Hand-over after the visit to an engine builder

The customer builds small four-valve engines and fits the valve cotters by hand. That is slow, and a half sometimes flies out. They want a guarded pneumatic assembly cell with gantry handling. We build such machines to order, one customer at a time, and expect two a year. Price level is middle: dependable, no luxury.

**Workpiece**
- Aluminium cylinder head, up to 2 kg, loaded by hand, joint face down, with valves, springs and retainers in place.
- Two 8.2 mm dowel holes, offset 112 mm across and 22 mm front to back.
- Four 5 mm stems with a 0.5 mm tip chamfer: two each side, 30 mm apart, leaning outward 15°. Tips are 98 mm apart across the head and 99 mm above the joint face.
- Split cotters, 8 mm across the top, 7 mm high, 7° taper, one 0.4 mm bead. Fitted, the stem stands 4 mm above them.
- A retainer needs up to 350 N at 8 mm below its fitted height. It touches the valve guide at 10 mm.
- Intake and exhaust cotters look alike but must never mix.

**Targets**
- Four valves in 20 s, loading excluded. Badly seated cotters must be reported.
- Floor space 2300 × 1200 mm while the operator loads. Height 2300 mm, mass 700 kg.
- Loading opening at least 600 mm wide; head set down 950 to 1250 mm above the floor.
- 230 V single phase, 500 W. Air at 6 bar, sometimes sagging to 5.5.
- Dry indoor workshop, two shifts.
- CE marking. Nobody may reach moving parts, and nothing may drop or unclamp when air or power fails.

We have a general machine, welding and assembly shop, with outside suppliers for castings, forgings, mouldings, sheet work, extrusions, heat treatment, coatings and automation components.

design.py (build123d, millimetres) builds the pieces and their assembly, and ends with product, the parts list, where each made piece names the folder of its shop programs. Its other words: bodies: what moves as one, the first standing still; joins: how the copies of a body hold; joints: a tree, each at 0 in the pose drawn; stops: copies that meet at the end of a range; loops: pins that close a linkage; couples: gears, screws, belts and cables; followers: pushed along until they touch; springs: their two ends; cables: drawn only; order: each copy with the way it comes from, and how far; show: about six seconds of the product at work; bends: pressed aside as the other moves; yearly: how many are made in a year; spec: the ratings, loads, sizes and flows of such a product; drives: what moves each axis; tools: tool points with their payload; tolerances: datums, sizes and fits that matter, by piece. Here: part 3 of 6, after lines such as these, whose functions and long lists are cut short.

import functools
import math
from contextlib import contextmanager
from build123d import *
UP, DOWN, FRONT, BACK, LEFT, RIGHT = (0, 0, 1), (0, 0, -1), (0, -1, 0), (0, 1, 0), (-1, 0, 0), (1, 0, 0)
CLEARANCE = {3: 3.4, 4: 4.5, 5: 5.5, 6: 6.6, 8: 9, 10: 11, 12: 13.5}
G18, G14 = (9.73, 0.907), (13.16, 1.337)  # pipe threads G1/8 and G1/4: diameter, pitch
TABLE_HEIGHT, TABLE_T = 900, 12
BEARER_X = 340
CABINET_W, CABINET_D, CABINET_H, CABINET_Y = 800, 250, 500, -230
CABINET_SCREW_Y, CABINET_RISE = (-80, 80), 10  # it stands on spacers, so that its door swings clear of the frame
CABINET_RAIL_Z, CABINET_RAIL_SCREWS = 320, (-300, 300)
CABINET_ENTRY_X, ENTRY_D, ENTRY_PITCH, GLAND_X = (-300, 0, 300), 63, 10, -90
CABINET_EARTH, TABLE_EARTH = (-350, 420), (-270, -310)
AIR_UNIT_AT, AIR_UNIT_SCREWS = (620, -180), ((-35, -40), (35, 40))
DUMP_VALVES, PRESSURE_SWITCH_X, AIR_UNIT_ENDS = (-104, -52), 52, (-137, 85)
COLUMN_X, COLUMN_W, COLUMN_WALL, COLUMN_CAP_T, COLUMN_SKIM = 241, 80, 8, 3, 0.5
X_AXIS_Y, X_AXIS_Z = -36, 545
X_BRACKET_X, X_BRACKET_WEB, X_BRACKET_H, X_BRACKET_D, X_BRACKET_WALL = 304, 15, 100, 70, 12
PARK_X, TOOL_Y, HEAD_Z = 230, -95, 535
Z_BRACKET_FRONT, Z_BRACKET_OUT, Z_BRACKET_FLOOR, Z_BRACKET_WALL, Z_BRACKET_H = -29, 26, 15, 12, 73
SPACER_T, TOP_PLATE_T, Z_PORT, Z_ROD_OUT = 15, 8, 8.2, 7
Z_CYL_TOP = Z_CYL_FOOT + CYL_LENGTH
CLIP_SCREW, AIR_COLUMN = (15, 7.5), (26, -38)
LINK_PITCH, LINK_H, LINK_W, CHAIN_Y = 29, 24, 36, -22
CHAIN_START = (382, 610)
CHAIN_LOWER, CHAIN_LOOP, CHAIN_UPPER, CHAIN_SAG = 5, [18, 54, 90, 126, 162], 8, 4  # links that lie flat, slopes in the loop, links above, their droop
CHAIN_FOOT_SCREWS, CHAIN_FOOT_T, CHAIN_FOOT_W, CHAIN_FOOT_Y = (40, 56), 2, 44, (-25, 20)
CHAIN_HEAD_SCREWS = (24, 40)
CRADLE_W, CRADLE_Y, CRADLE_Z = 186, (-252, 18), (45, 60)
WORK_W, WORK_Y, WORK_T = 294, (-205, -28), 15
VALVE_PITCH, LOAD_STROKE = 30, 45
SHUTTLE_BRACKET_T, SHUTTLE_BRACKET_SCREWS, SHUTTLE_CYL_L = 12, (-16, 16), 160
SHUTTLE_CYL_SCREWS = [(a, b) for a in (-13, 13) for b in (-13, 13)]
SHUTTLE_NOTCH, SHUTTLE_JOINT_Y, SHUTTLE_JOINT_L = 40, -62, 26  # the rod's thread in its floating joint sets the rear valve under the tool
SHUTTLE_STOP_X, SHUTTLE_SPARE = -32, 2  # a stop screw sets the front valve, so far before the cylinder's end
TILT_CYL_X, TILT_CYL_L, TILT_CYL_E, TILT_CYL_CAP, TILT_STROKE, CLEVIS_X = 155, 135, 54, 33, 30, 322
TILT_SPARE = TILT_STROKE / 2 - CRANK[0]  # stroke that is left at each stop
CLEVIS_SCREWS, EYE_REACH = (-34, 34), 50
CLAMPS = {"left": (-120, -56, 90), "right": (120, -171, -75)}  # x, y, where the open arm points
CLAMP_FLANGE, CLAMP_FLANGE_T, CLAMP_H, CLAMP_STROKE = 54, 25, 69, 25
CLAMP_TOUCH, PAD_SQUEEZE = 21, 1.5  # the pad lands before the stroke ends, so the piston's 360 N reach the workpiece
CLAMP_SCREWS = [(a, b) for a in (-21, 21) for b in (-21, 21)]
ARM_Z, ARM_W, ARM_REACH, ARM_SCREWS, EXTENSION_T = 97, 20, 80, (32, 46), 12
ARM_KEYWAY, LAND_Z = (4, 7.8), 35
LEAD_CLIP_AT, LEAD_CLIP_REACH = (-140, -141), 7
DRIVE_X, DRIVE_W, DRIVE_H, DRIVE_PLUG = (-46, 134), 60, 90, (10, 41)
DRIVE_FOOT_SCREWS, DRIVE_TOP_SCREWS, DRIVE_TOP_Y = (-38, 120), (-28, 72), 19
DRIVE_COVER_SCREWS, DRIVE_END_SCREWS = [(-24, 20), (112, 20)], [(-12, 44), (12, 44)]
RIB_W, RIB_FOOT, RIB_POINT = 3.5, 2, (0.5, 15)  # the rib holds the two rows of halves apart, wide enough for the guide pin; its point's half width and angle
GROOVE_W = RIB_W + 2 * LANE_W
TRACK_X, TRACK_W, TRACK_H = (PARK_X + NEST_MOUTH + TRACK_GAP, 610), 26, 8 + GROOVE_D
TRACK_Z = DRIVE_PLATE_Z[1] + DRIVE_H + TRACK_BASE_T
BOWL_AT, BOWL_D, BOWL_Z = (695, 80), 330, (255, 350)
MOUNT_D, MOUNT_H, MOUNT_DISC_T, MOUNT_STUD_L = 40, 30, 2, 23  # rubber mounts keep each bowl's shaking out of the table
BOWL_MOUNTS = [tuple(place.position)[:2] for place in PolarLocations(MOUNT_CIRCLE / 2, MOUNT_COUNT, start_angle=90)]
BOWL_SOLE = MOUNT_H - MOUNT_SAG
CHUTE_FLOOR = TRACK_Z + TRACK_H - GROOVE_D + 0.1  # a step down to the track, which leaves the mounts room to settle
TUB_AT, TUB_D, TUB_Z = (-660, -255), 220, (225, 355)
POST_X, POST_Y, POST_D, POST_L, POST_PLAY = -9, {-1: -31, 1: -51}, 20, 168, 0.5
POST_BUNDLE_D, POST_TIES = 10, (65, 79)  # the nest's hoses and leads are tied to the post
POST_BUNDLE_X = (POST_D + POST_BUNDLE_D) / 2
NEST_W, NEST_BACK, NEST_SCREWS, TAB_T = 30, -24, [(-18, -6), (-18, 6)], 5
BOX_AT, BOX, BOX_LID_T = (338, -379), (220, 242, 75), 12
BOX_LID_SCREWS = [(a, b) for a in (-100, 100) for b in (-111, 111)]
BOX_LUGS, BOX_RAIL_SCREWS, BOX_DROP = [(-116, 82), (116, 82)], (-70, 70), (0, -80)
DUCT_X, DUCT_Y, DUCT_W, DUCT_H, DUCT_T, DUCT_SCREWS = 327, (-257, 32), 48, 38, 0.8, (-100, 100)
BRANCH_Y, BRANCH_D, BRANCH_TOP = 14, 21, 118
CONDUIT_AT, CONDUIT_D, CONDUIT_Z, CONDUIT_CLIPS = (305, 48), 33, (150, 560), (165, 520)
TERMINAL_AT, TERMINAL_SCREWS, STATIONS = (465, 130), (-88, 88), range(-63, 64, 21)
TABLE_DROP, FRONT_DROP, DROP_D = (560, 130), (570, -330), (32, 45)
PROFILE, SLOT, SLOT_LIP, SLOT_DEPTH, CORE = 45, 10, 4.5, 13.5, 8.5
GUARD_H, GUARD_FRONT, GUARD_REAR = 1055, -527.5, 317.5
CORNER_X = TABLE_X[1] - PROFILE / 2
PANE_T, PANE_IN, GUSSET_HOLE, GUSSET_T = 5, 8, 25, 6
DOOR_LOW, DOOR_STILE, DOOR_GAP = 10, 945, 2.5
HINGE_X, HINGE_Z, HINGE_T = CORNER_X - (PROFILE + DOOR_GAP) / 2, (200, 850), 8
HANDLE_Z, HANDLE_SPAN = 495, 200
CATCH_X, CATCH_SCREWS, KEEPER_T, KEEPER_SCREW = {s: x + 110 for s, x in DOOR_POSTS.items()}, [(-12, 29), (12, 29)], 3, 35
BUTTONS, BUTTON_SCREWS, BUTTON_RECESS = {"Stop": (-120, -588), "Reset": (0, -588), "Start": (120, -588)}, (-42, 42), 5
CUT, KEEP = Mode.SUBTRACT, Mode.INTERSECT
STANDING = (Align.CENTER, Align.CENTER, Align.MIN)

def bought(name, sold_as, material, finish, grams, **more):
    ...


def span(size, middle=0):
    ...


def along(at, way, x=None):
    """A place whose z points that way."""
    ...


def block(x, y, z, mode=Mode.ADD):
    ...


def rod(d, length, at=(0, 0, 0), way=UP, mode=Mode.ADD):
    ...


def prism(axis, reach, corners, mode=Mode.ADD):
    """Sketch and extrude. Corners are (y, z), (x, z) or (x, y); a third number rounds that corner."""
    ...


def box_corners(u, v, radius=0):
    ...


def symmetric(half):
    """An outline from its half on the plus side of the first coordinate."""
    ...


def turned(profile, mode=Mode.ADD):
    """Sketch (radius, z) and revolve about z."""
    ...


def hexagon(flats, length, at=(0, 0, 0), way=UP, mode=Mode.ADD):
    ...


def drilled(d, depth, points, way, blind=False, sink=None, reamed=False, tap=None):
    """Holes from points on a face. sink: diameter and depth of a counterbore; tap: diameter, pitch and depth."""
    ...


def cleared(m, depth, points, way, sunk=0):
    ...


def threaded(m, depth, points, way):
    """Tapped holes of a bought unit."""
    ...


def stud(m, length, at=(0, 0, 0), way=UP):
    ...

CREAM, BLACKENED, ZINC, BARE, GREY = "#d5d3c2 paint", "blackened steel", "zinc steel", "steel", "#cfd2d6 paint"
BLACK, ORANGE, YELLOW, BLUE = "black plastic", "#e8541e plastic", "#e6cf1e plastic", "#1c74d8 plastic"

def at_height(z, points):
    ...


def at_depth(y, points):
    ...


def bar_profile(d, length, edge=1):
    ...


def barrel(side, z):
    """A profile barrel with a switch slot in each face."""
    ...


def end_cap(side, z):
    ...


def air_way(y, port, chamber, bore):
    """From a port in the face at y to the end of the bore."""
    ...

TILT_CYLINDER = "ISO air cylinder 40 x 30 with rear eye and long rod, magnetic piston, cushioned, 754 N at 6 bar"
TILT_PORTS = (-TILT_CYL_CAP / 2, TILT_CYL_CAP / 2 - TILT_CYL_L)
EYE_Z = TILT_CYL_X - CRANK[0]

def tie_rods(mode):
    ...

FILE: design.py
@bought("Tilt cylinder caps", TILT_CYLINDER, "aluminium", "black paint", 560)
def make_tilt_cylinder_caps():
    eye = TILT_CYL_X - CLEVIS_X
    with BuildPart() as caps:
        end_cap(TILT_CYL_E, (-TILT_CYL_CAP, 0))
        rod(35, 21)
        rod(16.1, 21 + TILT_CYL_CAP, (0, 0, 21), DOWN, CUT)
        tie_rods(Mode.ADD)
        end_cap(TILT_CYL_E, (-TILT_CYL_L - 11, TILT_CYL_CAP - TILT_CYL_L))
        block(span(16), span(26), (eye, -TILT_CYL_L))
        rod(26, 16, (-8, 0, eye), RIGHT)
        rod(12.03, 16, (-8, 0, eye), RIGHT, CUT)
        threaded(G14, 10, [(0, TILT_CYL_E / 2, z) for z in TILT_PORTS], FRONT)
        for port, chamber in zip(TILT_PORTS, (-TILT_CYL_CAP, TILT_CYL_CAP - TILT_CYL_L)):
            air_way(TILT_CYL_E / 2, port, chamber, 40)
    return caps.part


@bought("Tilt piston rod", TILT_CYLINDER, "chromed steel C45", "chrome", 380)
def make_tilt_piston_rod():
    back, shoulder = TILT_CYL_CAP - TILT_CYL_L + TILT_SPARE, EYE_Z - EYE_REACH - 7
    with BuildPart() as piston:
        rod(39.9, TILT_CYL_L - 2 * TILT_CYL_CAP - TILT_STROKE, (0, 0, back))
        rod(16, shoulder - back, (0, 0, back))
        stud((12, 1.25), 24, (0, 0, shoulder))
    return piston.part


ROD_END = "female rod end M12 x 1.25, bore 12, 19 kN"


@bought("Rod eye", ROD_END, "steel", ZINC, 81)
def make_rod_eye():
    with BuildPart() as eye:
        rod(30, 12, (-6, 0, 0), RIGHT)
        turned([(0, -12), (5.5, -12), (8.75, -24), (8.75, 5 - EYE_REACH), (0, 5 - EYE_REACH)])
        hexagon(19, 6.5, (0, 0, -EYE_REACH))
        Sphere(11.15, mode=CUT, rotation=(0, 90, 0))
        threaded((12, 1.25), 22, [(0, 0, -EYE_REACH)], UP)
    return eye.part


@bought("Rod eye ball", ROD_END, "bearing steel", "chrome", 26)
def make_rod_eye_ball():
    with BuildPart() as ball:
        Sphere(11.1, rotation=(0, 90, 0))
        block(span(16), span(30), span(30), KEEP)
        rod(12, 16, (-8, 0, 0), RIGHT, CUT)
    return ball.part


def shoulder_screw(length):
    with BuildPart() as screw:
        rod(11.98, length)
        rod(18, 9, (0, 0, length))
        hexagon(6, 5, (0, 0, length + 9), DOWN, CUT)
        stud(10, 16, way=DOWN)
    return screw.part


@bought("Crank pin", "shoulder screw ISO 7379 12 x 16, M10, thread lock", "steel", BLACKENED, 38)
def make_crank_pin():
    return shoulder_screw(16)


@bought("Clevis pin", "shoulder screw ISO 7379 12 x 30, M10, thread lock", "steel", BLACKENED, 50)
def make_clevis_pin():
    return shoulder_screw(30)


SHUTTLE_CYLINDER, SHUTTLE_CYL_E = "three-position air cylinder 25 x 32 / 77, magnetic piston, 295 N at 6 bar", 40
SHUTTLE_PORTS = (-8, -114, 8 - SHUTTLE_CYL_L)


@bought("Shuttle cylinder", SHUTTLE_CYLINDER, "aluminium", "anodised aluminium", 430)
def make_shuttle_cylinder():
    with BuildPart() as body:
        barrel(SHUTTLE_CYL_E - 1, (-SHUTTLE_CYL_L, 0))
        for z in SHUTTLE_PORTS:
            end_cap(SHUTTLE_CYL_E, span(16, z))
        rod(25, SHUTTLE_SPARE + VALVE_PITCH + LOAD_STROKE + 12, (0, 0, -16), DOWN, CUT)
        rod(10.1, 16, way=DOWN, mode=CUT)
        threaded(5, 12, at_height(0, SHUTTLE_CYL_SCREWS), DOWN)
        threaded(G18, 7, [(0, SHUTTLE_CYL_E / 2, z) for z in SHUTTLE_PORTS], FRONT)
    return body.part


@bought("Shuttle piston rod", SHUTTLE_CYLINDER, "stainless steel", "stainless steel", 90)
def make_shuttle_piston_rod():
    face, out = -16 - LOAD_STROKE, CRADLE_Y[1] - WORK_Y[1]
    with BuildPart() as piston:
        rod(24.9, 12, (0, 0, face), DOWN)
        rod(10, out - face, (0, 0, face))
        stud(8, 20, (0, 0, out))
    return piston.part


@bought("Shuttle coupling", "floating joint M8, free of end play", "steel", ZINC, 50)
def make_shuttle_coupling():
    with BuildPart() as joint:
        rod(20, SHUTTLE_JOINT_L - 8)
        hexagon(13, SHUTTLE_JOINT_L)
        stud(8, 12, way=DOWN)
        threaded(8, 17, [(0, 0, SHUTTLE_JOINT_L)], DOWN)
    return joint.part


SWING_CLAMP, CLAMP_PORTS = "pneumatic swing clamp cylinder, bore 32, 90 degrees, stroke 25, 360 N at 6 bar, with position sensor", (-9, 9)
CLAMP_PISTON, CAM_Z, CAM_SWING = (33, 58), 44, 14


@bought("Swing clamp", SWING_CLAMP, "aluminium", "black paint", 330)
def make_swing_clamp():
    with BuildPart() as body:
        prism("z", (0, CLAMP_FLANGE_T), box_corners(span(CLAMP_FLANGE), span(CLAMP_FLANGE), 3))
        turned([(0, 0), (23, 0), (23, 50), (24, 50), (24, CLAMP_H - 6), (14, CLAMP_H), (0, CLAMP_H)])
        turned(box_corners((0, 16), (CLAMP_PISTON[0] - CLAMP_STROKE - 2.5, CLAMP_PISTON[1])), CUT)
        rod(16.1, CLAMP_H, (0, 0, 50), mode=CUT)
        rod(10, CAM_Z + 4)  # cam post: a quarter turn, then straight down
        with BuildLine() as swing:
            Helix(4 * CAM_SWING, 1.2 * CAM_SWING, 4.5, center=(0, 0, CAM_Z - CAM_SWING))
        with BuildSketch(Plane.XZ):
            with Locations((4.5, CAM_Z - CAM_SWING)):
                Rectangle(3, 6.6)
        sweep(path=swing.line, is_frenet=True, mode=CUT)
        block((2.7, 6), span(2.2), (CAM_Z - CLAMP_STROKE - 2, CAM_Z - CAM_SWING + 1), CUT)
        cleared(5, CLAMP_FLANGE_T, at_height(0, CLAMP_SCREWS), UP)
        threaded(5, 5, [(x, CLAMP_FLANGE / 2, CLAMP_FLANGE_T / 2) for x in CLAMP_PORTS], FRONT)
    return body.part


@bought("Swing clamp piston", SWING_CLAMP, "aluminium", "aluminium", 40)
def make_swing_clamp_piston():
    with BuildPart() as piston:
        turned(box_corners((7.05, 15.95), CLAMP_PISTON))
    return piston.part


def swing_clamp_rod(side):
    top, pin = ARM_Z + ARM_W - 0.5, Vector(BACK).rotate(Axis.Z, -CLAMPS[side][2])
    low, high = CLAMP_PISTON
    with BuildPart() as piston_rod:
        turned([(5.05, low - 2), (8, low - 2), (8, low - 0.05), (7, low - 0.05), (7, high + 0.05), (8, high + 0.05), (8, ARM_Z), (5.99, ARM_Z), (5.99, top), (0, top),
                (0, CAM_Z + CLAMP_STROKE + 5), (5.05, CAM_Z + CLAMP_STROKE + 5)])
        rod(2, 2.4, pin * 3.6 + Vector(0, 0, CAM_Z), pin)
        block((0, ARM_KEYWAY[1] - 0.3), span(ARM_KEYWAY[0] - 0.12), (ARM_Z, top))
        threaded(6, 14, [(0, 0, top)], DOWN)
    return piston_rod.part


@bought("Left clamp rod", SWING_CLAMP, "chromed steel C45", "chrome", 90)
def make_left_clamp_rod():
    return swing_clamp_rod("left")


@bought("Right clamp rod", SWING_CLAMP, "chromed steel C45", "chrome", 90)
def make_right_clamp_rod():
    return swing_clamp_rod("right")


SPINDLE, SPINDLE_LOW = "clamp spindle M10 with polyurethane pad 26, 80 Shore A", LAND_Z + CLAMP_TOUCH - ARM_Z


@bought("Clamp spindle", SPINDLE, "steel", "brass", 32)
def make_clamp_spindle():
    with BuildPart() as spindle:
        rod(24, 2, (0, 0, SPINDLE_LOW + 18))
        stud(10, 32, (0, 0, SPINDLE_LOW + 20))
    return spindle.part


@bought("Clamp pad", SPINDLE, "TPU", "#3c3c3e rubber", 13)
def make_clamp_pad():
    with BuildPart() as pad:
        turned([(r, z + SPINDLE_LOW) for r, z in bar_profile(26, 18)])
    return pad.part


# ---------------------------------------------------------------- bought: air fittings
COLLAR_T, ELBOW_REACH, VALVE_D, THROTTLE_L, REGULATOR_L, REDUCER_L, NIPPLE_L, COUPLER_L = 2.5, 24, 12, 35, 70, 27, 15, 16


def collet(tube, at, way, mode=CUT):
    """The barbed sleeve of a release collar, or its seat."""
    rod(tube + 1.4, 3, at, way, mode)
    rod(tube + 2.4, 1, Vector(at) + Vector(way) * 2, way, mode)


def collar(tube=6):
    with BuildPart() as ring:
        rod(tube + 6, COLLAR_T)
        collet(tube, (0, 0, 0), DOWN, Mode.ADD)
        rod(tube + 0.2, COLLAR_T + 3, (0, 0, -3), mode=CUT)
    return ring.part

def elbow_head(d, high, reach, low, tube=6):
    """The knee of a fitting: it rises along z and takes its tube from +x."""
    prism("y", span(d + 0.6), box_corners(span(d + 0.6), span(d + 0.6, high), 4))
    rod(d, reach, (0, 0, high), RIGHT)
    rod(tube, 10, (reach, 0, high), LEFT, CUT)
    collet(tube, (reach, 0, high), LEFT)
    rod(tube - 2, reach, (0, 0, high), RIGHT, CUT)
    rod(tube - 2.2, high - low, (0, 0, low), mode=CUT)


def swivel_elbow(port, flats, high, d=12, reach=ELBOW_REACH, tube=6, needle=False):
    with BuildPart() as elbow:
        stud(port, tube, way=DOWN)
        hexagon(flats, 4)
        rod(d - 1, high)
        if needle:
            hexagon(tube, d / 2 + 3, (0, 0, high))
        elbow_head(d, high, reach, -tube, tube)
    return elbow.part


def stem():
    rod(6, 3 + COLLAR_T + 10, (0, 0, 3), DOWN)


def stem_elbow(d, high, reach):
    with BuildPart() as elbow:
        stem()
        rod(d - 0.5, high - 3, (0, 0, 3))
        elbow_head(d, high, reach, -13)
    return elbow.part


def inline_valve(length, knob):
    """A valve that plugs in at z = 0 and takes the next tube at its top; its boss looks to -y."""
    with BuildPart() as valve:
        stem()
        rod(VALVE_D, length - 3, (0, 0, 3))
        prism("y", (-8, 6.5), box_corners(span(14), span(18, knob), 2))
        rod(13, 12, (0, 0, knob), FRONT)
        rod(6, 10, (0, 0, length), DOWN, CUT)
        collet(6, (0, 0, length), DOWN)
        rod(4, length + 13, (0, 0, length), DOWN, CUT)
    return valve.part


def valve_knob(z):
    with BuildPart() as knob:
        hexagon(12, 4, (0, -12, z), FRONT)
        rod(5, 14, (0, -12, z), FRONT)
        hexagon(9, 2.5, (0, -18, z), FRONT)
        rod(10, 5, (0, -23, z), FRONT)
    return knob.part


THROTTLE, THROTTLE_KNOB = "in-line one-way flow control, 6 mm push-in", 19
REGULATOR, REGULATOR_KNOB = "in-line pressure regulator, 6 mm push-in", 43
GAUGE = "in-line pressure gauge 23, 0 to 10 bar, 6 mm push-in"
NICKEL_ELBOW, BLACK_ELBOW = "push-in elbow G1/8, 6 mm tube, brass", "push-in elbow G1/8, 6 mm tube, long"
LARGE_ELBOW, SMALL_ELBOW = "push-in elbow G1/4, 6 mm tube, with flow control", "push-in elbow M5, 4 mm tube, with flow control"
NICKEL_KNEE, BLACK_KNEE = "plug-in elbow 6 mm, brass", "plug-in elbow 6 mm"
NEEDLE_ELBOW, COUPLER = "push-in elbow G1/8, 6 mm tube, brass, with flow control", "plug-in connector 6 mm, straight, brass"
REDUCER, NIPPLE = "push-in union 6 mm to 4 mm", "push-in pneumatic fitting M5, 4 mm tube, straight"


@bought("Nickel elbow", NICKEL_ELBOW, "brass", "nickel", 20)
def make_nickel_elbow():
    return swivel_elbow(G18, 13, 14, d=11)


@bought("Needle elbow", NEEDLE_ELBOW, "brass", "nickel", 24)
def make_needle_elbow():
    return swivel_elbow(G18, 13, 14, d=11, needle=True)


@bought("Black elbow", BLACK_ELBOW, "pbt", BLACK, 14)
def make_black_elbow():
    return swivel_elbow(G18, 13, 19)


@bought("Large elbow", LARGE_ELBOW, "pbt", BLACK, 26)
def make_large_elbow():
    return swivel_elbow(G14, 17, 14, needle=True)


@bought("Small elbow", SMALL_ELBOW, "brass", "nickel", 8)
def make_small_elbow():
    return swivel_elbow(5, 9, 11, d=9, reach=14, tube=4, needle=True)


@bought("Nickel knee", NICKEL_KNEE, "brass", "nickel", 14)
def make_nickel_knee():
    return stem_elbow(10, 14, 19)


@bought("Black knee", BLACK_KNEE, "pbt", BLACK, 5)
def make_black_knee():
    return stem_elbow(12, 22, 19)


@bought("Throttle", THROTTLE, "pbt", "#2c2e31 plastic", 9)
def make_throttle():
    return inline_valve(THROTTLE_L, THROTTLE_KNOB)


@bought("Throttle knob", THROTTLE, "brass", "nickel", 8)
def make_throttle_knob():
    return valve_knob(THROTTLE_KNOB)


@bought("Regulator", REGULATOR, "pbt", "#2c2e31 plastic", 16)
def make_regulator():
    return inline_valve(REGULATOR_L, REGULATOR_KNOB)


@bought("Regulator knob", REGULATOR, "brass", "nickel", 8)
def make_regulator_knob():
    return valve_knob(REGULATOR_KNOB)


@bought("Gauge body", GAUGE, "pbt", "#2c2e31 plastic", 9)
def make_gauge_body():
    valve = inline_valve(THROTTLE_L, THROTTLE_KNOB)
    with BuildPart() as body:
        add(valve)
        threaded(5, 7, [(0, -12, THROTTLE_KNOB)], BACK)
    return body.part


@bought("Gauge dial", GAUGE, "brass", "white paint", 14)
def make_gauge_dial():
    with BuildPart() as dial:
        rod(23, 10, (0, -12, THROTTLE_KNOB), FRONT)
        stud(5, 5, (0, -12, THROTTLE_KNOB), BACK)
        rod(21, 1.5, (0, -22, THROTTLE_KNOB), BACK, CUT)
        rod(2, 5.5, (0, -22, THROTTLE_KNOB), BACK, CUT)
        with Locations(along((0, -20.5, THROTTLE_KNOB), FRONT, RIGHT)):
            with PolarLocations(8.5, 11, -45, 270, endpoint=True):
                Box(2.5, 0.5, 0.6, mode=CUT)
    return dial.part


@bought("Gauge hand", GAUGE, "brass", "black paint", 0.1)
def make_gauge_hand():
    with BuildPart() as hand:
        rod(3.5, 0.8, (0, -20.5, THROTTLE_KNOB), FRONT)
        rod(2, 4, (0, -20.5, THROTTLE_KNOB), BACK)
        prism("y", (-21.1, -20.5), [(-7, THROTTLE_KNOB - 4), (3, THROTTLE_KNOB + 1), (2.4, THROTTLE_KNOB + 2.2)])
    return hand.part


@bought("Union", REDUCER, "brass", "nickel", 10)
def make_union():
    with BuildPart() as union:
        turned([(2.1, 0), (5, 0), (5, REDUCER_L), (3, REDUCER_L), (3, REDUCER_L - 10), (2.1, REDUCER_L - 10)])
        collet(6, (0, 0, REDUCER_L), DOWN)
    return union.part


@bought("Coupler", COUPLER, "brass", "nickel", 7)
def make_coupler():
    with BuildPart() as coupler:
        stem()
        rod(10, COUPLER_L - 3, (0, 0, 3))
        rod(6, 10, (0, 0, COUPLER_L), DOWN, CUT)
        collet(6, (0, 0, COUPLER_L), DOWN)
        rod(4, COUPLER_L + 13, (0, 0, COUPLER_L), DOWN, CUT)
    return coupler.part


@bought("Nipple", NIPPLE, "brass", "nickel", 5)
def make_nipple():
    with BuildPart() as nipple:
        stud(5, 4, way=DOWN)
        rod(9, NIPPLE_L)
        rod(4.2, 10, (0, 0, NIPPLE_L), DOWN, CUT)
        collet(4, (0, 0, NIPPLE_L), DOWN)
        rod(2, NIPPLE_L + 4, (0, 0, -4), mode=CUT)
    return nipple.part


@bought("Tube clip", "screw-on pipe clip 10 mm", "pa6", BLACK, 6)
def make_tube_clip():
    depth = 17
    with BuildPart() as clip:
        prism("y", (-depth, 0), box_corners((CLIP_SCREW[0] - 5, AIR_COLUMN[0] + 9), span(13), 2))
        rod(10, 13, (AIR_COLUMN[0], AIR_COLUMN[1] - Z_BRACKET_FRONT, -6.5), mode=CUT)
        cleared(3, depth, [(CLIP_SCREW[0], -depth, 0)], BACK, sunk=depth - 5)
    return clip.part


CONNECTOR = "moulded M8 sensor connector, 3 poles, 24 V, plug and socket"
CONNECTOR_X, CONNECTOR_D, CONNECTOR_Z, CONNECTOR_NUT, TIE_Z = 14, 9, (62, 128), (89, 98), 121


@bought("Sensor plug", CONNECTOR, "tpe", YELLOW, 3)
def make_sensor_plug():
    r, low, top = CONNECTOR_D / 2, CONNECTOR_Z[0], CONNECTOR_NUT[0]
    with BuildPart() as plug:
        turned([(0, low), (r - 0.8, low), (r - 0.4, low + 9), (r - 1, low + 9), (r - 1, low + 10), (r, low + 10), (r, top), (0, top)])
        stud((8, 1), 6, (0, 0, top))
    return plug.part


@bought("Sensor plug nut", CONNECTOR, "brass", "nickel", 3)
def make_sensor_plug_nut():
    low, top = CONNECTOR_NUT
    with BuildPart() as nut:
        turned([(r, low + z) for r, z in bar_profile(CONNECTOR_D + 1, top - low, 0.5)])
        threaded((8, 1), 7, [(0, 0, low)], UP)
        rod(6, top - low, (0, 0, low), mode=CUT)
    return nut.part


@bought("Sensor socket", CONNECTOR, "tpe", BLACK, 3)
def make_sensor_socket():
    r, low, top = CONNECTOR_D / 2, CONNECTOR_NUT[1], CONNECTOR_Z[1]
    with BuildPart() as socket:
        turned([(0, low - 3), (3.4, low - 3), (3.4, low - 2), (3, low - 2), (3, low), (r, low), (r, top - 3), (r - 1.5, top), (0, top)])
    return socket.part


def cable_tie(first, second, apart):
    """A tie drawn tight round two round things, whose middles lie so far apart along x."""
    thick, wide = 1, 2.5
    slope = math.asin((first - second) / 2 / apart)
    with BuildPart() as tie:
        for more, mode in ((thick, Mode.ADD), (0, CUT)):
            ends = [(0, first / 2 + more), (apart, second / 2 + more)]
            with BuildSketch() as loop:
                with BuildLine():
                    a, b, c, d = [(x + r * math.sin(slope), s * r * math.cos(slope)) for x, r in ends for s in (-1, 1)]
                    ThreePointArc(a, (-ends[0][1], 0), b)
                    Line(b, d)
                    ThreePointArc(d, (sum(ends[1]), 0), c)
                    Line(c, a)
                make_face()
            extrude(loop.sketch, wide, dir=UP, mode=mode)
        block(span(4, apart + second / 2 + 2.2), span(4.5), span(4.5, wide / 2))
    return tie.part


@bought("Cable tie", "cable tie 2.5 x 100", "pa6", BLACK, 0.3, flexible=True)
def make_cable_tie():
    return cable_tie(VALVE_D, CONNECTOR_D, CONNECTOR_X)


@bought("Post tie", "cable tie 2.5 x 140", "pa6", BLACK, 0.4, flexible=True)
def make_post_tie():
    return cable_tie(POST_D, POST_BUNDLE_D, POST_BUNDLE_X)


@bought("Lead clip", "screw-on cable clip for 3 mm", "pa6", BLACK, 1)
def make_lead_clip():
    with BuildPart() as clip:
        prism("x", span(10), [(-5, 0), (LEAD_CLIP_REACH + 3, 0), (LEAD_CLIP_REACH + 3, 7, 2), (LEAD_CLIP_REACH - 3, 7, 2), (LEAD_CLIP_REACH - 3, 4), (-5, 4)])
        rod(3, 10, (-5, LEAD_CLIP_REACH, 4), RIGHT, CUT)
        cleared(4, 4, [(0, 0, 4)], DOWN)
    return clip.part


@bought("Needle elbow collar", NEEDLE_ELBOW, "pom", ORANGE, 0.3)
def make_needle_elbow_collar():
    return collar()


@bought("Coupler collar", COUPLER, "pom", ORANGE, 0.3)
def make_coupler_collar():
    return collar()


@bought("Nickel elbow collar", NICKEL_ELBOW, "pom", ORANGE, 0.3)
def make_nickel_elbow_collar():
    return collar()


@bought("Black elbow collar", BLACK_ELBOW, "pom", ORANGE, 0.3)
def make_black_elbow_collar():
    return collar()


@bought("Large elbow collar", LARGE_ELBOW, "pom", ORANGE, 0.3)
def make_large_elbow_collar():
    return collar()


@bought("Nickel knee collar", NICKEL_KNEE, "pom", ORANGE, 0.3)
def make_nickel_knee_collar():
    return collar()


@bought("Black knee collar", BLACK_KNEE, "pom", ORANGE, 0.3)
def make_black_knee_collar():
    return collar()


@bought("Throttle collar", THROTTLE, "pom", ORANGE, 0.3)
def make_throttle_collar():
    return collar()


@bought("Regulator collar", REGULATOR, "pom", ORANGE, 0.3)
def make_regulator_collar():
    return collar()


@bought("Gauge body collar", GAUGE, "pom", ORANGE, 0.3)
def make_gauge_body_collar():
    return collar()


@bought("Union collar", REDUCER, "pom", ORANGE, 0.3)
def make_union_collar():
    return collar()


@bought("Nipple collar", NIPPLE, "pom", ORANGE, 0.3)
def make_nipple_collar():
    return collar(4)


VALVE_TERMINAL = "valve terminal, 7 solenoid valves 5/3 on pilot check plates, with exhaust flow controls, 24 V DC 1 W, 4 and 6 mm push-in"
VALVE_PORTS, VALVE_TOP = (-12, 18), 62


@bought("Valve terminal", VALVE_TERMINAL, "aluminium", "aluminium", 1500)
def make_valve_terminal():
    with BuildPart() as terminal:
        block(span(90), span(196), (0, 25))
        for y in STATIONS:
            block((-35, 45), span(20, y), (25, 37))  # pilot check plate: with both coils off it shuts the air in the cylinder
            block((-35, 45), span(19, y), (37, 55))
            for x in VALVE_PORTS:
                rod(12, 7, (x, y, VALVE_TOP), DOWN)
                hexagon(7, 4, (x + 16, y, 55))  # flow control screw
        drilled(6, 12, [(x, y, VALVE_TOP) for x in VALVE_PORTS for y in STATIONS], DOWN)
        rod(8.2, 14, (45, 0, 13), LEFT, CUT)
        cleared(5, 25, [(0, y, 0) for y in TERMINAL_SCREWS], UP)
    return terminal.part


@bought("Valve coils", VALVE_TERMINAL, "pbt", BLACK, 350)
def make_valve_coils():
    with BuildPart() as coils:
        block((-62, -45), span(150), (4, 25))
        for y in STATIONS:
            prism("y", span(18, y), [(-35, 25), (-35, 56), (-60, 56, 2), (-60, 50), (-84, 50, 3), (-84, 30, 3), (-62, 30), (-62, 25)])
    return coils.part


@bought("Port stopper", "blanking stopper for a 6 mm push-in port", "pom", "red plastic", 1)
def make_port_stopper():
    with BuildPart() as stopper:
        turned([(0, -11), (2.5, -11), (3, -10), (3, 6), (4, 6), (4, 14), (0, 14)])
    return stopper.part


@bought("Air service unit", "air service unit G1/4: lockable shut-off, filter regulator, two monitored 24 V dump valves in series, soft start, pressure switch", "aluminium", "dark grey paint", 2100)
def make_air_service_unit():
    with BuildPart() as unit:
        block(span(90), span(100), (-6, 0))
        block(span(90), span(6), (-40, 0))
        for x in (*DUMP_VALVES, 0, PRESSURE_SWITCH_X):
            prism("z", (-95, -40), box_corners(span(50, x), span(50), 6))
        rod(24, AIR_UNIT_ENDS[1] - AIR_UNIT_ENDS[0], (AIR_UNIT_ENDS[0], 0, -68), RIGHT)
        turned([(0, -185), (12, -185), (20, -170), (20, -95), (0, -95)])
        rod(40, 20, (0, -25, -68), FRONT)
        rod(8.2, AIR_UNIT_ENDS[1] - AIR_UNIT_ENDS[0], (AIR_UNIT_ENDS[0], 0, -68), RIGHT, CUT)
        rod(8.2, 25, (DUMP_VALVES[0], 0, -68), BACK, CUT)
        cleared(6, 6, at_height(0, AIR_UNIT_SCREWS), DOWN)
    return unit.part


# ---------------------------------------------------------------- bought: drag chains and conduits
DRAG_CHAIN = "drag chain 24 x 19 inside, pitch 29, 18 links, with end brackets"


def chain_slopes(rolled):
    """Each link's direction from the fixed end, when the loop has rolled on by so many links."""
    upper = CHAIN_UPPER + rolled
    return [0] * (CHAIN_LOWER - rolled) + CHAIN_LOOP + [180 + CHAIN_SAG * CHAIN_UPPER / upper] * upper


def chain_bends(rolled):
    slopes = chain_slopes(rolled)
    return [b - a for a, b in zip([0] + slopes, slopes)]


CHAIN_SLOPES, CHAIN_PINS = chain_slopes(0), [CHAIN_START]
for slope in CHAIN_SLOPES:
    CHAIN_PINS.append((CHAIN_PINS[-1][0] + LINK_PITCH * math.cos(math.radians(slope)), CHAIN_PINS[-1][1] + LINK_PITCH * math.sin(math.radians(slope))))
FORK, TONGUE = (LINK_W / 2 - 2.9, LINK_W / 2), (LINK_W / 2 - 6, LINK_W / 2 - 3.1)


def cheeks(layer, pin, root):
    """Both side plates of one end of a link, from its root to a round end about the pin."""
    for s in (-1, 1):
        block((root, pin), [s * y for y in layer], span(LINK_H))
        rod(LINK_H, layer[1] - layer[0], (pin, s * layer[0], 0), (0, s, 0))
        rod(8 if layer == FORK else 8.2, layer[1] - layer[0], (pin, s * layer[0], 0), (0, s, 0), CUT)


def link_walls(x):
    for s in (-1, 1):
        block(x, (s * TONGUE[0], s * FORK[1]), span(LINK_H))


@bought("Chain link", DRAG_CHAIN, "pa6", BLACK, 8)
def make_chain_link():
    middle = LINK_PITCH / 2
    with BuildPart() as link:
        link_walls(span(4, middle))
        cheeks(FORK, 0, middle)
        cheeks(TONGUE, LINK_PITCH, middle)
        for s in (-1, 1):
            block(span(12, middle), span(2 * TONGUE[0]), (s * (LINK_H / 2 - 2.5), s * LINK_H / 2))
    return link.part


@bought("Chain pin", DRAG_CHAIN, "pom", YELLOW, 0.6)
def make_chain_pin():
    with BuildPart() as pin:
        turned([(0, -6), (4, -6), (4, 0), (6, 0), (6, 0.8), (5, 1.5), (0, 1.5)])
    return pin.part


CHAIN_END_FLOOR = -8


def chain_end(layer, seat, screws):
    with BuildPart() as end:
        link_walls((-20, -12.5))
        cheeks(layer, 0, -14)
        block((min(screws) - 7, -16), span(LINK_W), (seat, CHAIN_END_FLOOR))
        cleared(4, CHAIN_END_FLOOR - seat, [(x, 0, seat) for x in screws], UP)
    return end.part


CHAIN_FOOT_Z = X_AXIS_Z + X_BRACKET_H / 2


@bought("Chain anchor", DRAG_CHAIN, "pa6", BLACK, 12)
def make_chain_anchor():
    return chain_end(TONGUE, CHAIN_FOOT_Z + CHAIN_FOOT_T - CHAIN_START[1], [X_BRACKET_X + x - CHAIN_START[0] for x in CHAIN_FOOT_SCREWS])


@bought("Chain driver", DRAG_CHAIN, "pa6", BLACK, 20)
def make_chain_driver():
    x, z = CHAIN_PINS[-1]
    return chain_end(FORK, HEAD_Z + Z_CYL_TOP + TOP_PLATE_T - z, [PARK_X + u - x for u in CHAIN_HEAD_SCREWS])


def ribs(r, low, top, pitch=5):
    return [point for z in range(low, top, pitch) for point in ((r, z), (r, z + 2.4), (r - 1.6, z + 3.7))] + [(r, top)]


@bought("Conduit", "corrugated conduit 33, 410 long", "pa6", BLACK, 60)
def make_conduit():
    r, length = CONDUIT_D / 2, CONDUIT_Z[1] - CONDUIT_Z[0]
    with BuildPart() as conduit:
        turned([(r - 2.5, 0), *ribs(r, 0, length), (r - 2.5, length)])
    return conduit.part


@bought("Branch conduit", "corrugated conduit 21 with snap-in end", "pa6", BLACK, 9)
def make_branch_conduit():
    r, under = BRANCH_D / 2, DUCT_H + DUCT_T
    with BuildPart() as conduit:
        turned([(r - 1.2, under - 6), (r - 0.5, under - 6), (r + 0.4, under), (r, under), (r, under + DUCT_T), (r + 3, under + DUCT_T), (r + 3, BRANCH_TOP - 75),
                *ribs(r, BRANCH_TOP - 75, BRANCH_TOP), (r - 2.5, BRANCH_TOP), (r - 2.5, under + 4), (r - 1.2, under + 2)])
    return conduit.part


CLIP_BACK = COLUMN_X + COLUMN_W / 2 - CONDUIT_AT[0]


@bought("Conduit clip", "screw-on conduit clip 33", "pa6", BLACK, 16)
def make_conduit_clip():
    with BuildPart() as clip:
        rod(CONDUIT_D + 8, 16, (0, 0, -8))
        block((CLIP_BACK, CLIP_BACK + 8), (-8, 38), span(16))
        rod(CONDUIT_D, 16, (0, 0, -8), mode=CUT)
        cleared(5, 8, [(CLIP_BACK, 30, 0)], RIGHT)
    return clip.part


# ---------------------------------------------------------------- bought: feeders and sensors
LINEAR_FEEDER, DRIVE_SIDE = "linear vibratory feeder drive 230 V 40 VA, 100 Hz", DRIVE_W / 2 - 2


@bought("Feeder drive", LINEAR_FEEDER, "cast iron", "#38393b paint", 3600)
def make_feeder_drive():
    near, far = DRIVE_X
    with BuildPart() as drive:
        for x in DRIVE_FOOT_SCREWS:
            block(span(14, x), span(50), (0, 8))
        block(DRIVE_X, span(2 * DRIVE_SIDE), (8, 54))
        block((near + 60, far - 60), span(36), (54, DRIVE_H - 12))
        block((near + 6, far), span(2 * DRIVE_SIDE), (DRIVE_H - 12, DRIVE_H))
        threaded(6, 14, [(x, 0, 0) for x in DRIVE_FOOT_SCREWS], UP)
        threaded(5, 10, [(x, y, DRIVE_H) for x in DRIVE_TOP_SCREWS for y in span(2 * DRIVE_TOP_Y)], DOWN)
        for s in (-1, 1):
            threaded((16, 1.5), 8, [(DRIVE_PLUG[0], s * DRIVE_SIDE, DRIVE_PLUG[1])], (0, -s, 0))
            threaded(4, 12, at_depth(s * DRIVE_SIDE, DRIVE_COVER_SCREWS), (0, -s, 0))
        threaded(4, 14, [(near, y, z) for y, z in DRIVE_END_SCREWS], RIGHT)  # they clamp the foot of the leaf pack
    return drive.part


@bought("Feeder leaf pack", LINEAR_FEEDER, "glass fibre laminate", "#a39c62 plastic", 25)
def make_feeder_leaf_pack():
    with BuildPart() as leaves:
        prism("y", span(48), [(0, 54), (7, 54), (13, DRIVE_H - 12), (6, DRIVE_H - 12)])
    return leaves.part


@bought("Feeder cover", LINEAR_FEEDER, "steel", "#9b9c9c paint", 190)
def make_feeder_cover():
    with BuildPart() as cover:
        block(DRIVE_X, span(2), (10, DRIVE_H - 6))
        rod(17, 2, (DRIVE_PLUG[0], -1, DRIVE_PLUG[1]), BACK, CUT)
        cleared(4, 2, at_depth(-1, DRIVE_COVER_SCREWS), BACK)
    return cover.part


FEEDER_PLUG = "angled power connector M16, 230 V 4 A, keyed"


@bought("Feeder socket", FEEDER_PLUG, "brass", "nickel", 25)
def make_feeder_socket():
    with BuildPart() as socket:
        stud((16, 1.5), 8, way=DOWN)
        rod(24, 10)
    return socket.part


@bought("Feeder plug", FEEDER_PLUG, "tpe", YELLOW, 22)
def make_feeder_plug():
    with BuildPart() as plug:
        rod(22, 14, (0, 0, 10))
        with Locations((0, 0, 26)):
            Sphere(13)
        with Locations(along((0, 0, 26), FRONT)):
            Cone(12, 8, 28, align=STANDING)
        rod(20, 6, (0, -28, 26), FRONT)
    return plug.part


BOWL_FEEDER = "vibratory bowl feeder 330, 230 V 150 VA, 100 Hz, tooled to give two facing rows of halves"


@bought("Bowl drive", BOWL_FEEDER, "cast iron", "#5b5e63 paint", 21000)
def make_bowl_drive():
    low, top = BOWL_SOLE, BOWL_Z[0]
    with BuildPart() as drive:
        turned([(0, low), (115, low), (115, low + 20), (100, low + 24), (100, low + 50), (110, low + 50), (110, top - 25), (90, top - 15), (90, top), (0, top)])
        threaded(8, MOUNT_STUD_L + 3, at_height(low, BOWL_MOUNTS), UP)
    return drive.part


BOWL_MOUNT = "rubber-metal mount 40 x 30, 55 Shore A, bonded to two steel discs with studs M8"


@bought("Bowl mount", BOWL_MOUNT, "rubber NR", "black rubber", 37)
def make_bowl_mount():  # as it stands under the feeder's weight
    with BuildPart() as rubber:
        rod(MOUNT_D, BOWL_SOLE - 2 * MOUNT_DISC_T, (0, 0, MOUNT_DISC_T))
    return rubber.part


@bought("Bowl mount disc", BOWL_MOUNT, "steel", ZINC, 28)
def make_bowl_mount_disc():
    with BuildPart() as disc:
        rod(MOUNT_D, MOUNT_DISC_T)
        stud(8, MOUNT_STUD_L, way=DOWN)
    return disc.part


def bowl(s):
    r, (low, top), y = BOWL_D / 2, BOWL_Z, TOOL_Y - BOWL_AT[1]
    mouth, groove = s * (TRACK_X[1] + 1 - BOWL_AT[0]), (CHUTE_FLOOR, TRACK_Z + TRACK_H)
    with BuildPart() as part:
        turned([(0, low), (r, low), (r, top - 3), (r + 4, top - 3), (r + 4, top), (r - 2, top), (r - 2, low + 2), (r - 30, low + 2), (10, low + 22), (10, top), (0, top)])
        block((mouth, s * 14), span(TRACK_W, y), (TRACK_Z, TRACK_Z + TRACK_H))
        block((mouth, s * 10), span(GROOVE_W, y), groove, CUT)
        block((-s * 20, s * 10), (y, 10 - r), groove, CUT)
        # The halves leave in two rows, flats inward, on each side of a pointed rib; the tooling that turns them isn't drawn
        prism("z", groove, [(mouth, y - RIB_W / 2), (-s * 40, y - RIB_W / 2), (-s * 20, y), (-s * 40, y + RIB_W / 2), (mouth, y + RIB_W / 2)])
        threaded(10, 18, [(0, 0, top)], DOWN)
    return part.part


def bowl_ramp(s):
    r, low = BOWL_D / 2 - 3, BOWL_Z[0] + 2
    rise = CHUTE_FLOOR - low - 2
    with BuildPart() as ramp:
        with BuildLine() as path:
            Helix(rise, rise, r - 8, center=(0, 0, low), lefthand=s > 0)
        with BuildSketch(Plane.XZ):
            with Locations((r - 8, low + 1)):
                Rectangle(16, 2)
        sweep(path=path.line, is_frenet=True)
    return ramp.part


@bought("Left bowl", BOWL_FEEDER, "stainless steel", "#d9dade paint", 4000)
def make_left_bowl():
    return bowl(-1)


@bought("Right bowl", BOWL_FEEDER, "stainless steel", "#d9dade paint", 4000)
def make_right_bowl():
    return bowl(1)


@bought("Left bowl ramp", BOWL_FEEDER, "stainless steel", "stainless steel", 240)
def make_left_bowl_ramp():
    return bowl_ramp(-1)


@bought("Right bowl ramp", BOWL_FEEDER, "stainless steel", "stainless steel", 240)
def make_right_bowl_ramp():
    return bowl_ramp(1)


@bought("Bowl lid", "clear lid for a bowl feeder 330", "PC", "clear", 380)
def make_bowl_lid():
    with BuildPart() as lid:
        turned([(5.5, 0), (BOWL_D / 2 - 8, 0), (BOWL_D / 2 - 8, 4), (16, 4), (16, 12), (5.5, 12)])
    return lid.part


@bought("Refill tub", "round tub 220 x 130", "PP", "#e4e2e6 plastic", 300)
def make_refill_tub():
    r, high = TUB_D / 2, TUB_Z[1] - TUB_Z[0]
    with BuildPart() as tub:
        turned([(4.5, 0), (r - 14, 0), (r - 6, 10), (r - 3, high - 4), (r, high - 4), (r, high), (r - 5.5, high), (r - 8.5, 11), (r - 15, 4), (4.5, 4)])
    return tub.part


@bought("Cotter sensor", "diffuse photoelectric sensor M4 with background suppression, range 12, 24 V PNP", "brass", "nickel", 3)
def make_cotter_sensor():  # it sees the half on its own side, 10 away, and not the other, 17 away
    with BuildPart() as head:
        stud(4, TAB_T, way=DOWN)
        hexagon(7, 5)
        rod(5, 14)
    return head.part


@bought("Level sensor", "inductive proximity sensor M4, range 1.5, 24 V PNP", "stainless steel", "stainless steel", 4)
def make_level_sensor():  # one a lane; the bowl runs until both are full
    with BuildPart() as sensor:
        stud(4, (TRACK_W - GROOVE_W) / 2, way=DOWN)
        hexagon(7, 3)
        rod(4, 14)
    return sensor.part


@bought("Workpiece sensor", "inductive proximity sensor, block, range 3 on all metals, 24 V PNP", "pbt", "#c9c6b8 plastic", 12)
def make_workpiece_sensor():
    with BuildPart() as sensor:
        prism("z", (0, 8), box_corners((-10, 14), span(12), 2))
        cleared(4, 8, [(0, 0, 8)], DOWN, sunk=4)
    return sensor.part


# ---------------------------------------------------------------- bought: boxes and controls
JUNCTION_BOX = "junction box 220 x 242 x 75 with lugs and lid"


def junction_box(s):
    (width, depth, height), wall = BOX, 3
    top = height - BOX_LID_T
    with BuildPart() as box:
        prism("z", (0, top), box_corners(span(width - 4), span(depth - 4), 8))
        prism("z", (wall, top), box_corners(span(width - 4 - 2 * wall), span(depth - 4 - 2 * wall), 5), CUT)
        for x, y in BOX_LID_SCREWS:
            rod(14, top, (x, y, 0))
        for x, y in BOX_LUGS:
            prism("z", (0, 8), box_corners(span(18, x), span(18, y), 3))
        for x in BOX_RAIL_SCREWS:
            rod(12, 12, (x, 0, 0))
        if s > 0:
            for y in (-75, -100):
                hexagon(17, 4, (2 - width / 2, y, 42), LEFT)
                rod(15, 14, (2 - width / 2, y, 42), LEFT)
        block(span(DUCT_W - 8, s * (DUCT_X - BOX_AT[0])), (depth / 2 - 10, depth / 2), (6, DUCT_H - 4), CUT)
        rod(DROP_D[0] + 6, wall, (*BOX_DROP, 0), mode=CUT)
        cleared(5, 8, at_height(0, BOX_LUGS), UP)
        threaded(4, 14, at_height(top, BOX_LID_SCREWS), DOWN)
        threaded(5, 10, [(x, 0, 12) for x in BOX_RAIL_SCREWS], DOWN)
    return box.part


@bought("Left box", JUNCTION_BOX, "aluminium", GREY, 900)
def make_left_box():
    return junction_box(-1)


@bought("Right box", JUNCTION_BOX, "aluminium", GREY, 900)
def make_right_box():
    return junction_box(1)


@bought("Box lid", "lid of a junction box 220 x 242", "aluminium", GREY, 500)
def make_box_lid():
    with BuildPart() as lid:
        prism("z", (-BOX_LID_T, 0), box_corners(span(BOX[0]), span(BOX[1]), 10))
        fillet(lid.edges().group_by(Axis.Z)[-1], 2)
        prism("z", (-BOX_LID_T, -3), box_corners(span(BOX[0] - 10), span(BOX[1] - 10), 40), CUT)
        cleared(4, BOX_LID_T, at_height(0, BOX_LID_SCREWS), DOWN, sunk=4.5)
    return lid.part


def top_hat(length, screws):  # DIN rail TS 35 x 7.5
    with BuildPart() as rail:
        prism("x", span(length), symmetric([(13.5, 0), (13.5, 6.5), (17.5, 6.5), (17.5, 7.5), (12.5, 7.5), (12.5, 1)]))
        cleared(5, 1, [(x, 0, 0) for x in screws], UP)
    return rail.part


DEVICES = {"Main breaker": (36, 85, 75, 2), "Power supply": (55, 125, 115, 4), "Controller": (140, 100, 80, 12), "Safety relay": (68, 100, 115, 7),
           "Feeder controller": (90, 130, 110, 4), "Input module": (70, 80, 48, 10), "Terminal row": (48, 50, 42, 8),
           "Earth terminals": (48, 50, 42, 6)}  # width, length, height, ways


def terminals(name):
    width, length, height, ways = DEVICES[name]
    return [[((k + 0.5) * width / ways - width / 2, y, height - 12) for k in range(ways)] for y in span(length - 12)]


def rail_module(name):
    """A device that snaps onto a DIN rail TS 35, with a row of terminals on each shoulder."""
    width, length, height, _ = DEVICES[name]
    shoulder = height - 12
    with BuildPart() as module:
        prism("x", span(width), symmetric([(16, 7.5), (16, 20), (17.5, 20), (17.5, 6.5), (16.9, 6.5), (17.9, 3), (19, 3), (19, 20), (20.5, 20), (20.5, 3),
                                           (length / 2, 3), (length / 2, shoulder), (length / 2 - 12, shoulder), (length / 2 - 12, height)]))
        drilled(3.5, 6, sum(terminals(name), []), DOWN)
    return module.part


@bought("Box DIN rail", "DIN rail 35 x 7.5, 160 long", "steel", ZINC, 55)
def make_box_din_rail():
    return top_hat(160, BOX_RAIL_SCREWS)


@bought("Cabinet DIN rail", "DIN rail 35 x 7.5, 640 long", "steel", ZINC, 220)
def make_cabinet_din_rail():
    return top_hat(640, CABINET_RAIL_SCREWS)


@bought("Input module", "fieldbus module, 16 inputs and 8 outputs, 24 V, clips on a DIN rail", "PC", "dark grey plastic", 140)
def make_input_module():
    return rail_module("Input module")


@bought("Terminal row", "8 terminals 2.5 mm2, clip on a DIN rail", "pa6", "grey plastic", 70)
def make_terminal_row():
    return rail_module("Terminal row")


@bought("Earth terminals", "6 earth terminals 4 mm2, green and yellow, clip on a DIN rail", "pa6", "#7fae2a plastic", 90)
def make_earth_terminals():
    return rail_module("Earth terminals")


@bought("Main breaker", "main switch and residual-current circuit breaker, 2 poles, 230 V 6 A, trips at 30 mA, clips on a DIN rail", "pa6", "white plastic", 240)
def make_main_breaker():
    return rail_module("Main breaker")


@bought("Power supply", "power supply 230 V to 24 V 120 W, 5 A, clips on a DIN rail", "aluminium", "aluminium", 600)
def make_power_supply():
    return rail_module("Power supply")


@bought("Controller", "programmable controller 24 V with fieldbus, clips on a DIN rail", "PC", "dark grey plastic", 550)
def make_controller():
    return rail_module("Controller")


@bought("Safety relay", "two-channel safety relay 24 V, four inputs, monitored reset, two stop circuits, contacts 230 V 6 A, clips on a DIN rail", "PC", YELLOW, 300)
def make_safety_relay():
    return rail_module("Safety relay")


@bought("Feeder controller", "two-channel vibratory feeder controller 230 V 3 A, clips on a DIN rail", "aluminium", "grey paint", 900)
def make_feeder_controller():
    return rail_module("Feeder controller")


CABINET, CABINET_WALL = "control cabinet 800 x 500 x 250 with door", 2
CABINET_HINGE, CABINET_HINGE_Z = (-CABINET_W / 2 - 9, -CABINET_D / 2 - 7), (80, 420)


def earth_boss(y, way):
    rod(14, 12, *at_depth(y, [CABINET_EARTH]), way)
    threaded(6, 11, at_depth(y, [CABINET_EARTH]), way)


@bought("Cabinet", CABINET, "steel", GREY, 17000)
def make_cabinet():
    wall, back = CABINET_WALL, CABINET_D / 2
    with BuildPart() as cabinet:
        block(span(CABINET_W), span(CABINET_D), (0, CABINET_H))
        block(span(CABINET_W - 2 * wall), (-back, back - wall), (wall, CABINET_H - wall), CUT)
        for x in CABINET_RAIL_SCREWS:
            rod(20, 15, (x, back, CABINET_RAIL_Z), FRONT)
        threaded(5, 11, [(x, back - 15, CABINET_RAIL_Z) for x in CABINET_RAIL_SCREWS], BACK)
        cleared(6, wall, [(s * BEARER_X, y, 0) for s in (-1, 1) for y in CABINET_SCREW_Y], UP)
        drilled(ENTRY_D, wall, [(x, 0, CABINET_H) for x in CABINET_ENTRY_X], DOWN)
        drilled(16.2, wall, [(GLAND_X, 0, CABINET_H)], DOWN)
        earth_boss(back - 14, BACK)
        x, y = CABINET_HINGE
        for z in CABINET_HINGE_Z:
            prism("z", (z - 20, z), [(x - 6, y - 6), (x + 6, y - 6), (x + 6, y + 8), (x + 9, y + 8), (x + 9, y + 25), (x - 6, y + 25)])
            rod(6, 22, (x, y, z))
    return cabinet.part


@bought("Cabinet door", CABINET, "steel", GREY, 6500)
def make_cabinet_door():
    front = -CABINET_D / 2
    with BuildPart() as door:
        block(span(CABINET_W), (front - 14, front), (0, CABINET_H))
        block(span(CABINET_W - 2 * CABINET_WALL), (front - 14 + CABINET_WALL, front), (CABINET_WALL, CABINET_H - CABINET_WALL), CUT)
        rod(28, 8, (CABINET_W / 2 - 40, front - 14, CABINET_H / 2), FRONT)
        earth_boss(front, FRONT)
        x, y = CABINET_HINGE
        for z in CABINET_HINGE_Z:
            block((x - 6, x + 10), span(12, y), (z, z + 20))
            rod(6.1, 20, (x, y, z), mode=CUT)
    return door.part


def lanes(pitch):
    """Places side by side in a round hole, from its middle outward."""
    grid = [((i + j / 2) * pitch, j * pitch * math.sqrt(3) / 2) for i in range(-3, 4) for j in range(-3, 4)]
    return sorted(grid, key=lambda p: round(math.hypot(*p), 1))


@bought("Cable entry", "membrane grommet for 19 cables to 6, with strain relief, snaps into a hole of 63", "rubber EPDM", "grey rubber", 25)
def make_cable_entry():  # a way stays shut until a cable is pushed through it
    r, wall = ENTRY_D / 2, CABINET_WALL
    with BuildPart() as entry:
        turned([(0, -5), (r - 1, -5), (r + 0.7, -wall), (r, -wall), (r, 0), (r + 4, 0), (r + 3, 4), (0, 4)])
        drilled(6, 9, at_height(4, lanes(ENTRY_PITCH)[:19]), DOWN)
    return entry.part


def table_bush(d):
    r = d / 2
    with BuildPart() as bush:
        turned([(r - 2, -TABLE_T - 3), (r - 0.5, -TABLE_T - 3), (r + 1, -TABLE_T), (r, -TABLE_T), (r, 0), (r + 3, 0), (r + 2, 2), (r - 1, 2), (r - 2, 1)])
    return bush.part


@bought("Small grommet", "cable grommet for a hole of 32 in a plate of 12", "rubber EPDM", "grey rubber", 3)
def make_small_grommet():
    return table_bush(DROP_D[0])


@bought("Large grommet", "cable grommet for a hole of 45 in a plate of 12", "rubber EPDM", "grey rubber", 4)
def make_large_grommet():
    return table_bush(DROP_D[1])


@bought("Mains gland", "cable gland M16 x 1.5 with cord grip, 5 to 10", "pa6", "grey plastic", 7)
def make_mains_gland():
    with BuildPart() as gland:
        stud((16, 1.5), 9, way=DOWN)
        hexagon(22, 5)
        turned([(0, 0), (10, 0), (10, 20), (6.5, 25), (0, 25)])
        hexagon(22, 8, (0, 0, 9))
        rod(8, 34, (0, 0, -9), mode=CUT)
    return gland.part


@bought("Gland nut", "lock nut M16 x 1.5 for a cable gland", "pa6", "grey plastic", 2)
def make_gland_nut():
    with BuildPart() as lock:
        hexagon(22, 5)
        threaded((16, 1.5), 5, [(0, 0, 0)], UP)
    return lock.part


MAINS_PLUG_D, MAINS_PLUG_L = 37, 55


@bought("Mains plug", "earthed mains plug CEE 7/7, 250 V 16 A, moulded on its cord", "PVC", BLACK, 50)
def make_mains_plug():
    with BuildPart() as plug:
        turned([(0, 0), (6, 0), (8, 18), (MAINS_PLUG_D / 2, 32), (MAINS_PLUG_D / 2, MAINS_PLUG_L), (0, MAINS_PLUG_L)])
        for x in span(19):
            rod(4.8, 19, (x, 0, MAINS_PLUG_L))
    return plug.part


@bought("Earth lug", "crimped ring terminal M6, 2.5 mm2", "copper", "nickel", 2)
def make_earth_lug():
    with BuildPart() as lug:
        rod(12, 1)
        block((0, 14), span(4), (0, 1))
        rod(5, 10, (10, 0, 3), RIGHT)
        rod(6.4, 1, mode=CUT)
    return lug.part


def button_box():
    with BuildPart() as box:
        prism("z", (0, 50), box_corners(span(68), span(68), 6))
        prism("z", (0, 8), box_corners(span(100), span(20), 4))
        cleared(5, 8, [(x, 0, 0) for x in BUTTON_SCREWS], UP)
        rod(DROP_D[0] + 6, BUTTON_RECESS, mode=CUT)
    return box.part


STOP_STATION, START_STATION = "emergency stop station, 2 NC contacts, 24 V", "start button station, 1 NO contact, 24 V"
RESET_STATION = "reset button station, 1 NO contact, 24 V"

@bought("Stop box", STOP_STATION, "PC", YELLOW, 130)
def make_stop_box():
    return button_box()


@bought("Stop button", STOP_STATION, "pa6", "red plastic", 25)
def make_stop_button():
    with BuildPart() as button:
        turned([(0, 50), (14, 50), (14, 64), (20, 64), (20, 72), (15, 77), (0, 78)])
    return button.part


@bought("Start box", START_STATION, "PC", "grey plastic", 130)
def make_start_box():
    return button_box()


def push_button():
    with BuildPart() as button:
        turned([(0, 50), (15, 50), (15, 59), (11, 59), (11, 62), (0, 62)])
    return button.part


@bought("Start button", START_STATION, "pa6", "green plastic", 15)
def make_start_button():
    return push_button()


@bought("Reset box", RESET_STATION, "PC", "grey plastic", 130)
def make_reset_box():
    return button_box()


@bought("Reset button", RESET_STATION, "pa6", BLUE, 15)
def make_reset_button():
    return push_button()


# ---------------------------------------------------------------- bought: guard fittings
@bought("Gusset", "die-cast corner bracket 45 x 45 for profile", "aluminium", "aluminium", 60)
def make_gusset():
    leg, t = PROFILE - 2, GUSSET_T
    with BuildPart() as gusset:
        prism("y", span(leg), [(0, 0), (leg, 0), (leg, t), (t, leg), (0, leg)])
        block((t, leg), span(leg - 7), (t, leg), CUT)
        cleared(8, t, [(GUSSET_HOLE, 0, 0)], UP)
        cleared(8, t, [(0, 0, GUSSET_HOLE)], RIGHT)
    return gusset.part


@bought("Slot nut", "hammer nut for profile, slot 10, M8, steel", "mild steel", ZINC, 6)
def make_slot_nut():
    with BuildPart() as nut:
        rod(19, 4.8, (0, 0, -SLOT_LIP), DOWN)
        block(span(SLOT - 0.2), span(20), (-SLOT_DEPTH, 0), KEEP)
        rod(SLOT - 0.4, 3, (0, 0, -SLOT_LIP))
        threaded(8, 7.8, [(0, 0, 3 - SLOT_LIP)], DOWN)
    return nut.part


def glazing_strip(length):
    with BuildPart() as strip:
        prism("z", (0, length), symmetric([(SLOT / 2, -PANE_IN - 2), (SLOT / 2, 0), (SLOT / 2 + 1.5, 0), (PANE_T / 2, 3), (PANE_T / 2, -PANE_IN)]))
    return strip.part


@bought("Post strip", "glazing clip strip for slot 10 and 5 mm panes, 1010 long", "rubber EPDM", "black rubber", 80)
def make_post_strip():
    return glazing_strip(GUARD_H - PROFILE)


@bought("Door strip", "glazing clip strip for slot 10 and 5 mm panes, 945 long", "rubber EPDM", "black rubber", 75)
def make_door_strip():
    return glazing_strip(DOOR_STILE)


HINGE, HINGE_HOLE = "profile hinge 80 x 60", CORNER_X - HINGE_X


def hinge_leaf(s, knuckles):
    block((s * 7.5, s * 40), (0, HINGE_T), span(60))
    for z in knuckles:
        rod(14, z[1] - z[0], (0, 0, z[0]))
        block((0, s * 8), (0, 6), z)
    cleared(8, HINGE_T, [(s * HINGE_HOLE, 0, 0)], BACK)


@bought("Hinge post leaf", HINGE, "zinc", "black paint", 110)
def make_hinge_post_leaf():
    with BuildPart() as leaf:
        hinge_leaf(1, [(-30, -10.05), (10.05, 30)])
        rod(6, 60, (0, 0, -30))
    return leaf.part


@bought("Hinge door leaf", HINGE, "zinc", "black paint", 90)
def make_hinge_door_leaf():
    with BuildPart() as leaf:
        hinge_leaf(-1, [(-10, 10)])
        rod(6.1, 20, (0, 0, -10), mode=CUT)
    return leaf.part


@bought("Door handle", "bridge handle, holes 200 apart", "pa6", BLACK, 130)
def make_door_handle():
    end, out = HANDLE_SPAN / 2 + 15, -48
    with BuildPart() as handle:
        half = [(0, end), (-20, end, 4), (out, end - 30, 12)], [(out + 18, end - 42, 6), (-16, end - 28), (0, end - 28)]
        prism("x", span(30), [*half[0], *[(y, -z, *r) for y, z, *r in half[0][::-1] + half[1][::-1]], *half[1]])
        fillet([e for side in handle.faces().filter_by(Axis.X) for e in side.edges() if e.center().Y < -0.1], 2.5)
        drilled(CLEARANCE[8], -out, [(0, out, z) for z in span(HANDLE_SPAN)], BACK, sink=(17, -out - HINGE_T))
    return handle.part


def door_sensor():
    with BuildPart() as sensor:
        prism("y", (-20, 0), box_corners(span(70), span(PROFILE + 5), 4))
        cleared(8, 20, [(0, -20, 0)], BACK, sunk=20 - HINGE_T)
    return sensor.part


@bought("Door switch", "coded magnetic safety switch, range 8, 2 channels, 24 V", "pbt", "red plastic", 90)
def make_door_switch():
    return door_sensor()


@bought("Door magnet", "coded actuator of a magnetic safety switch", "pbt", "red plastic", 80)
def make_door_magnet():
    return door_sensor()


DOOR_CATCH = "magnetic door catch, 80 N, with keeper plate"


@bought("Door catch", DOOR_CATCH, "pa6", BLACK, 70)
def make_door_catch():  # it is the door's stop too
    with BuildPart() as catch:
        prism("x", span(40), [(KEEPER_T, 0), (38, 0), (38, 6), (20, 6, 2), (20, 48, 3), (KEEPER_T, 48)])
        cleared(5, 6, at_height(6, CATCH_SCREWS), DOWN)
    return catch.part


@bought("Catch keeper", DOOR_CATCH, "steel", ZINC, 45)
def make_catch_keeper():
    with BuildPart() as keeper:
        prism("y", (0, KEEPER_T), box_corners((-20, KEEPER_SCREW + 13), span(30), 3))
        cleared(8, KEEPER_T, [(KEEPER_SCREW, 0, 0)], BACK)
    return keeper.part


DOOR_GEAR = "sliding door gear for 40 kg: track 1200 long, two roller trolleys, two end buffers"
ROLLER_D, ROLLER_Y, DOOR_TRACK_D = 37, (-21, -10), 24
TROLLEY_DROP = DOOR_LOW + PROFILE + DOOR_STILE - GUARD_H  # from the lintel's slot to the door's
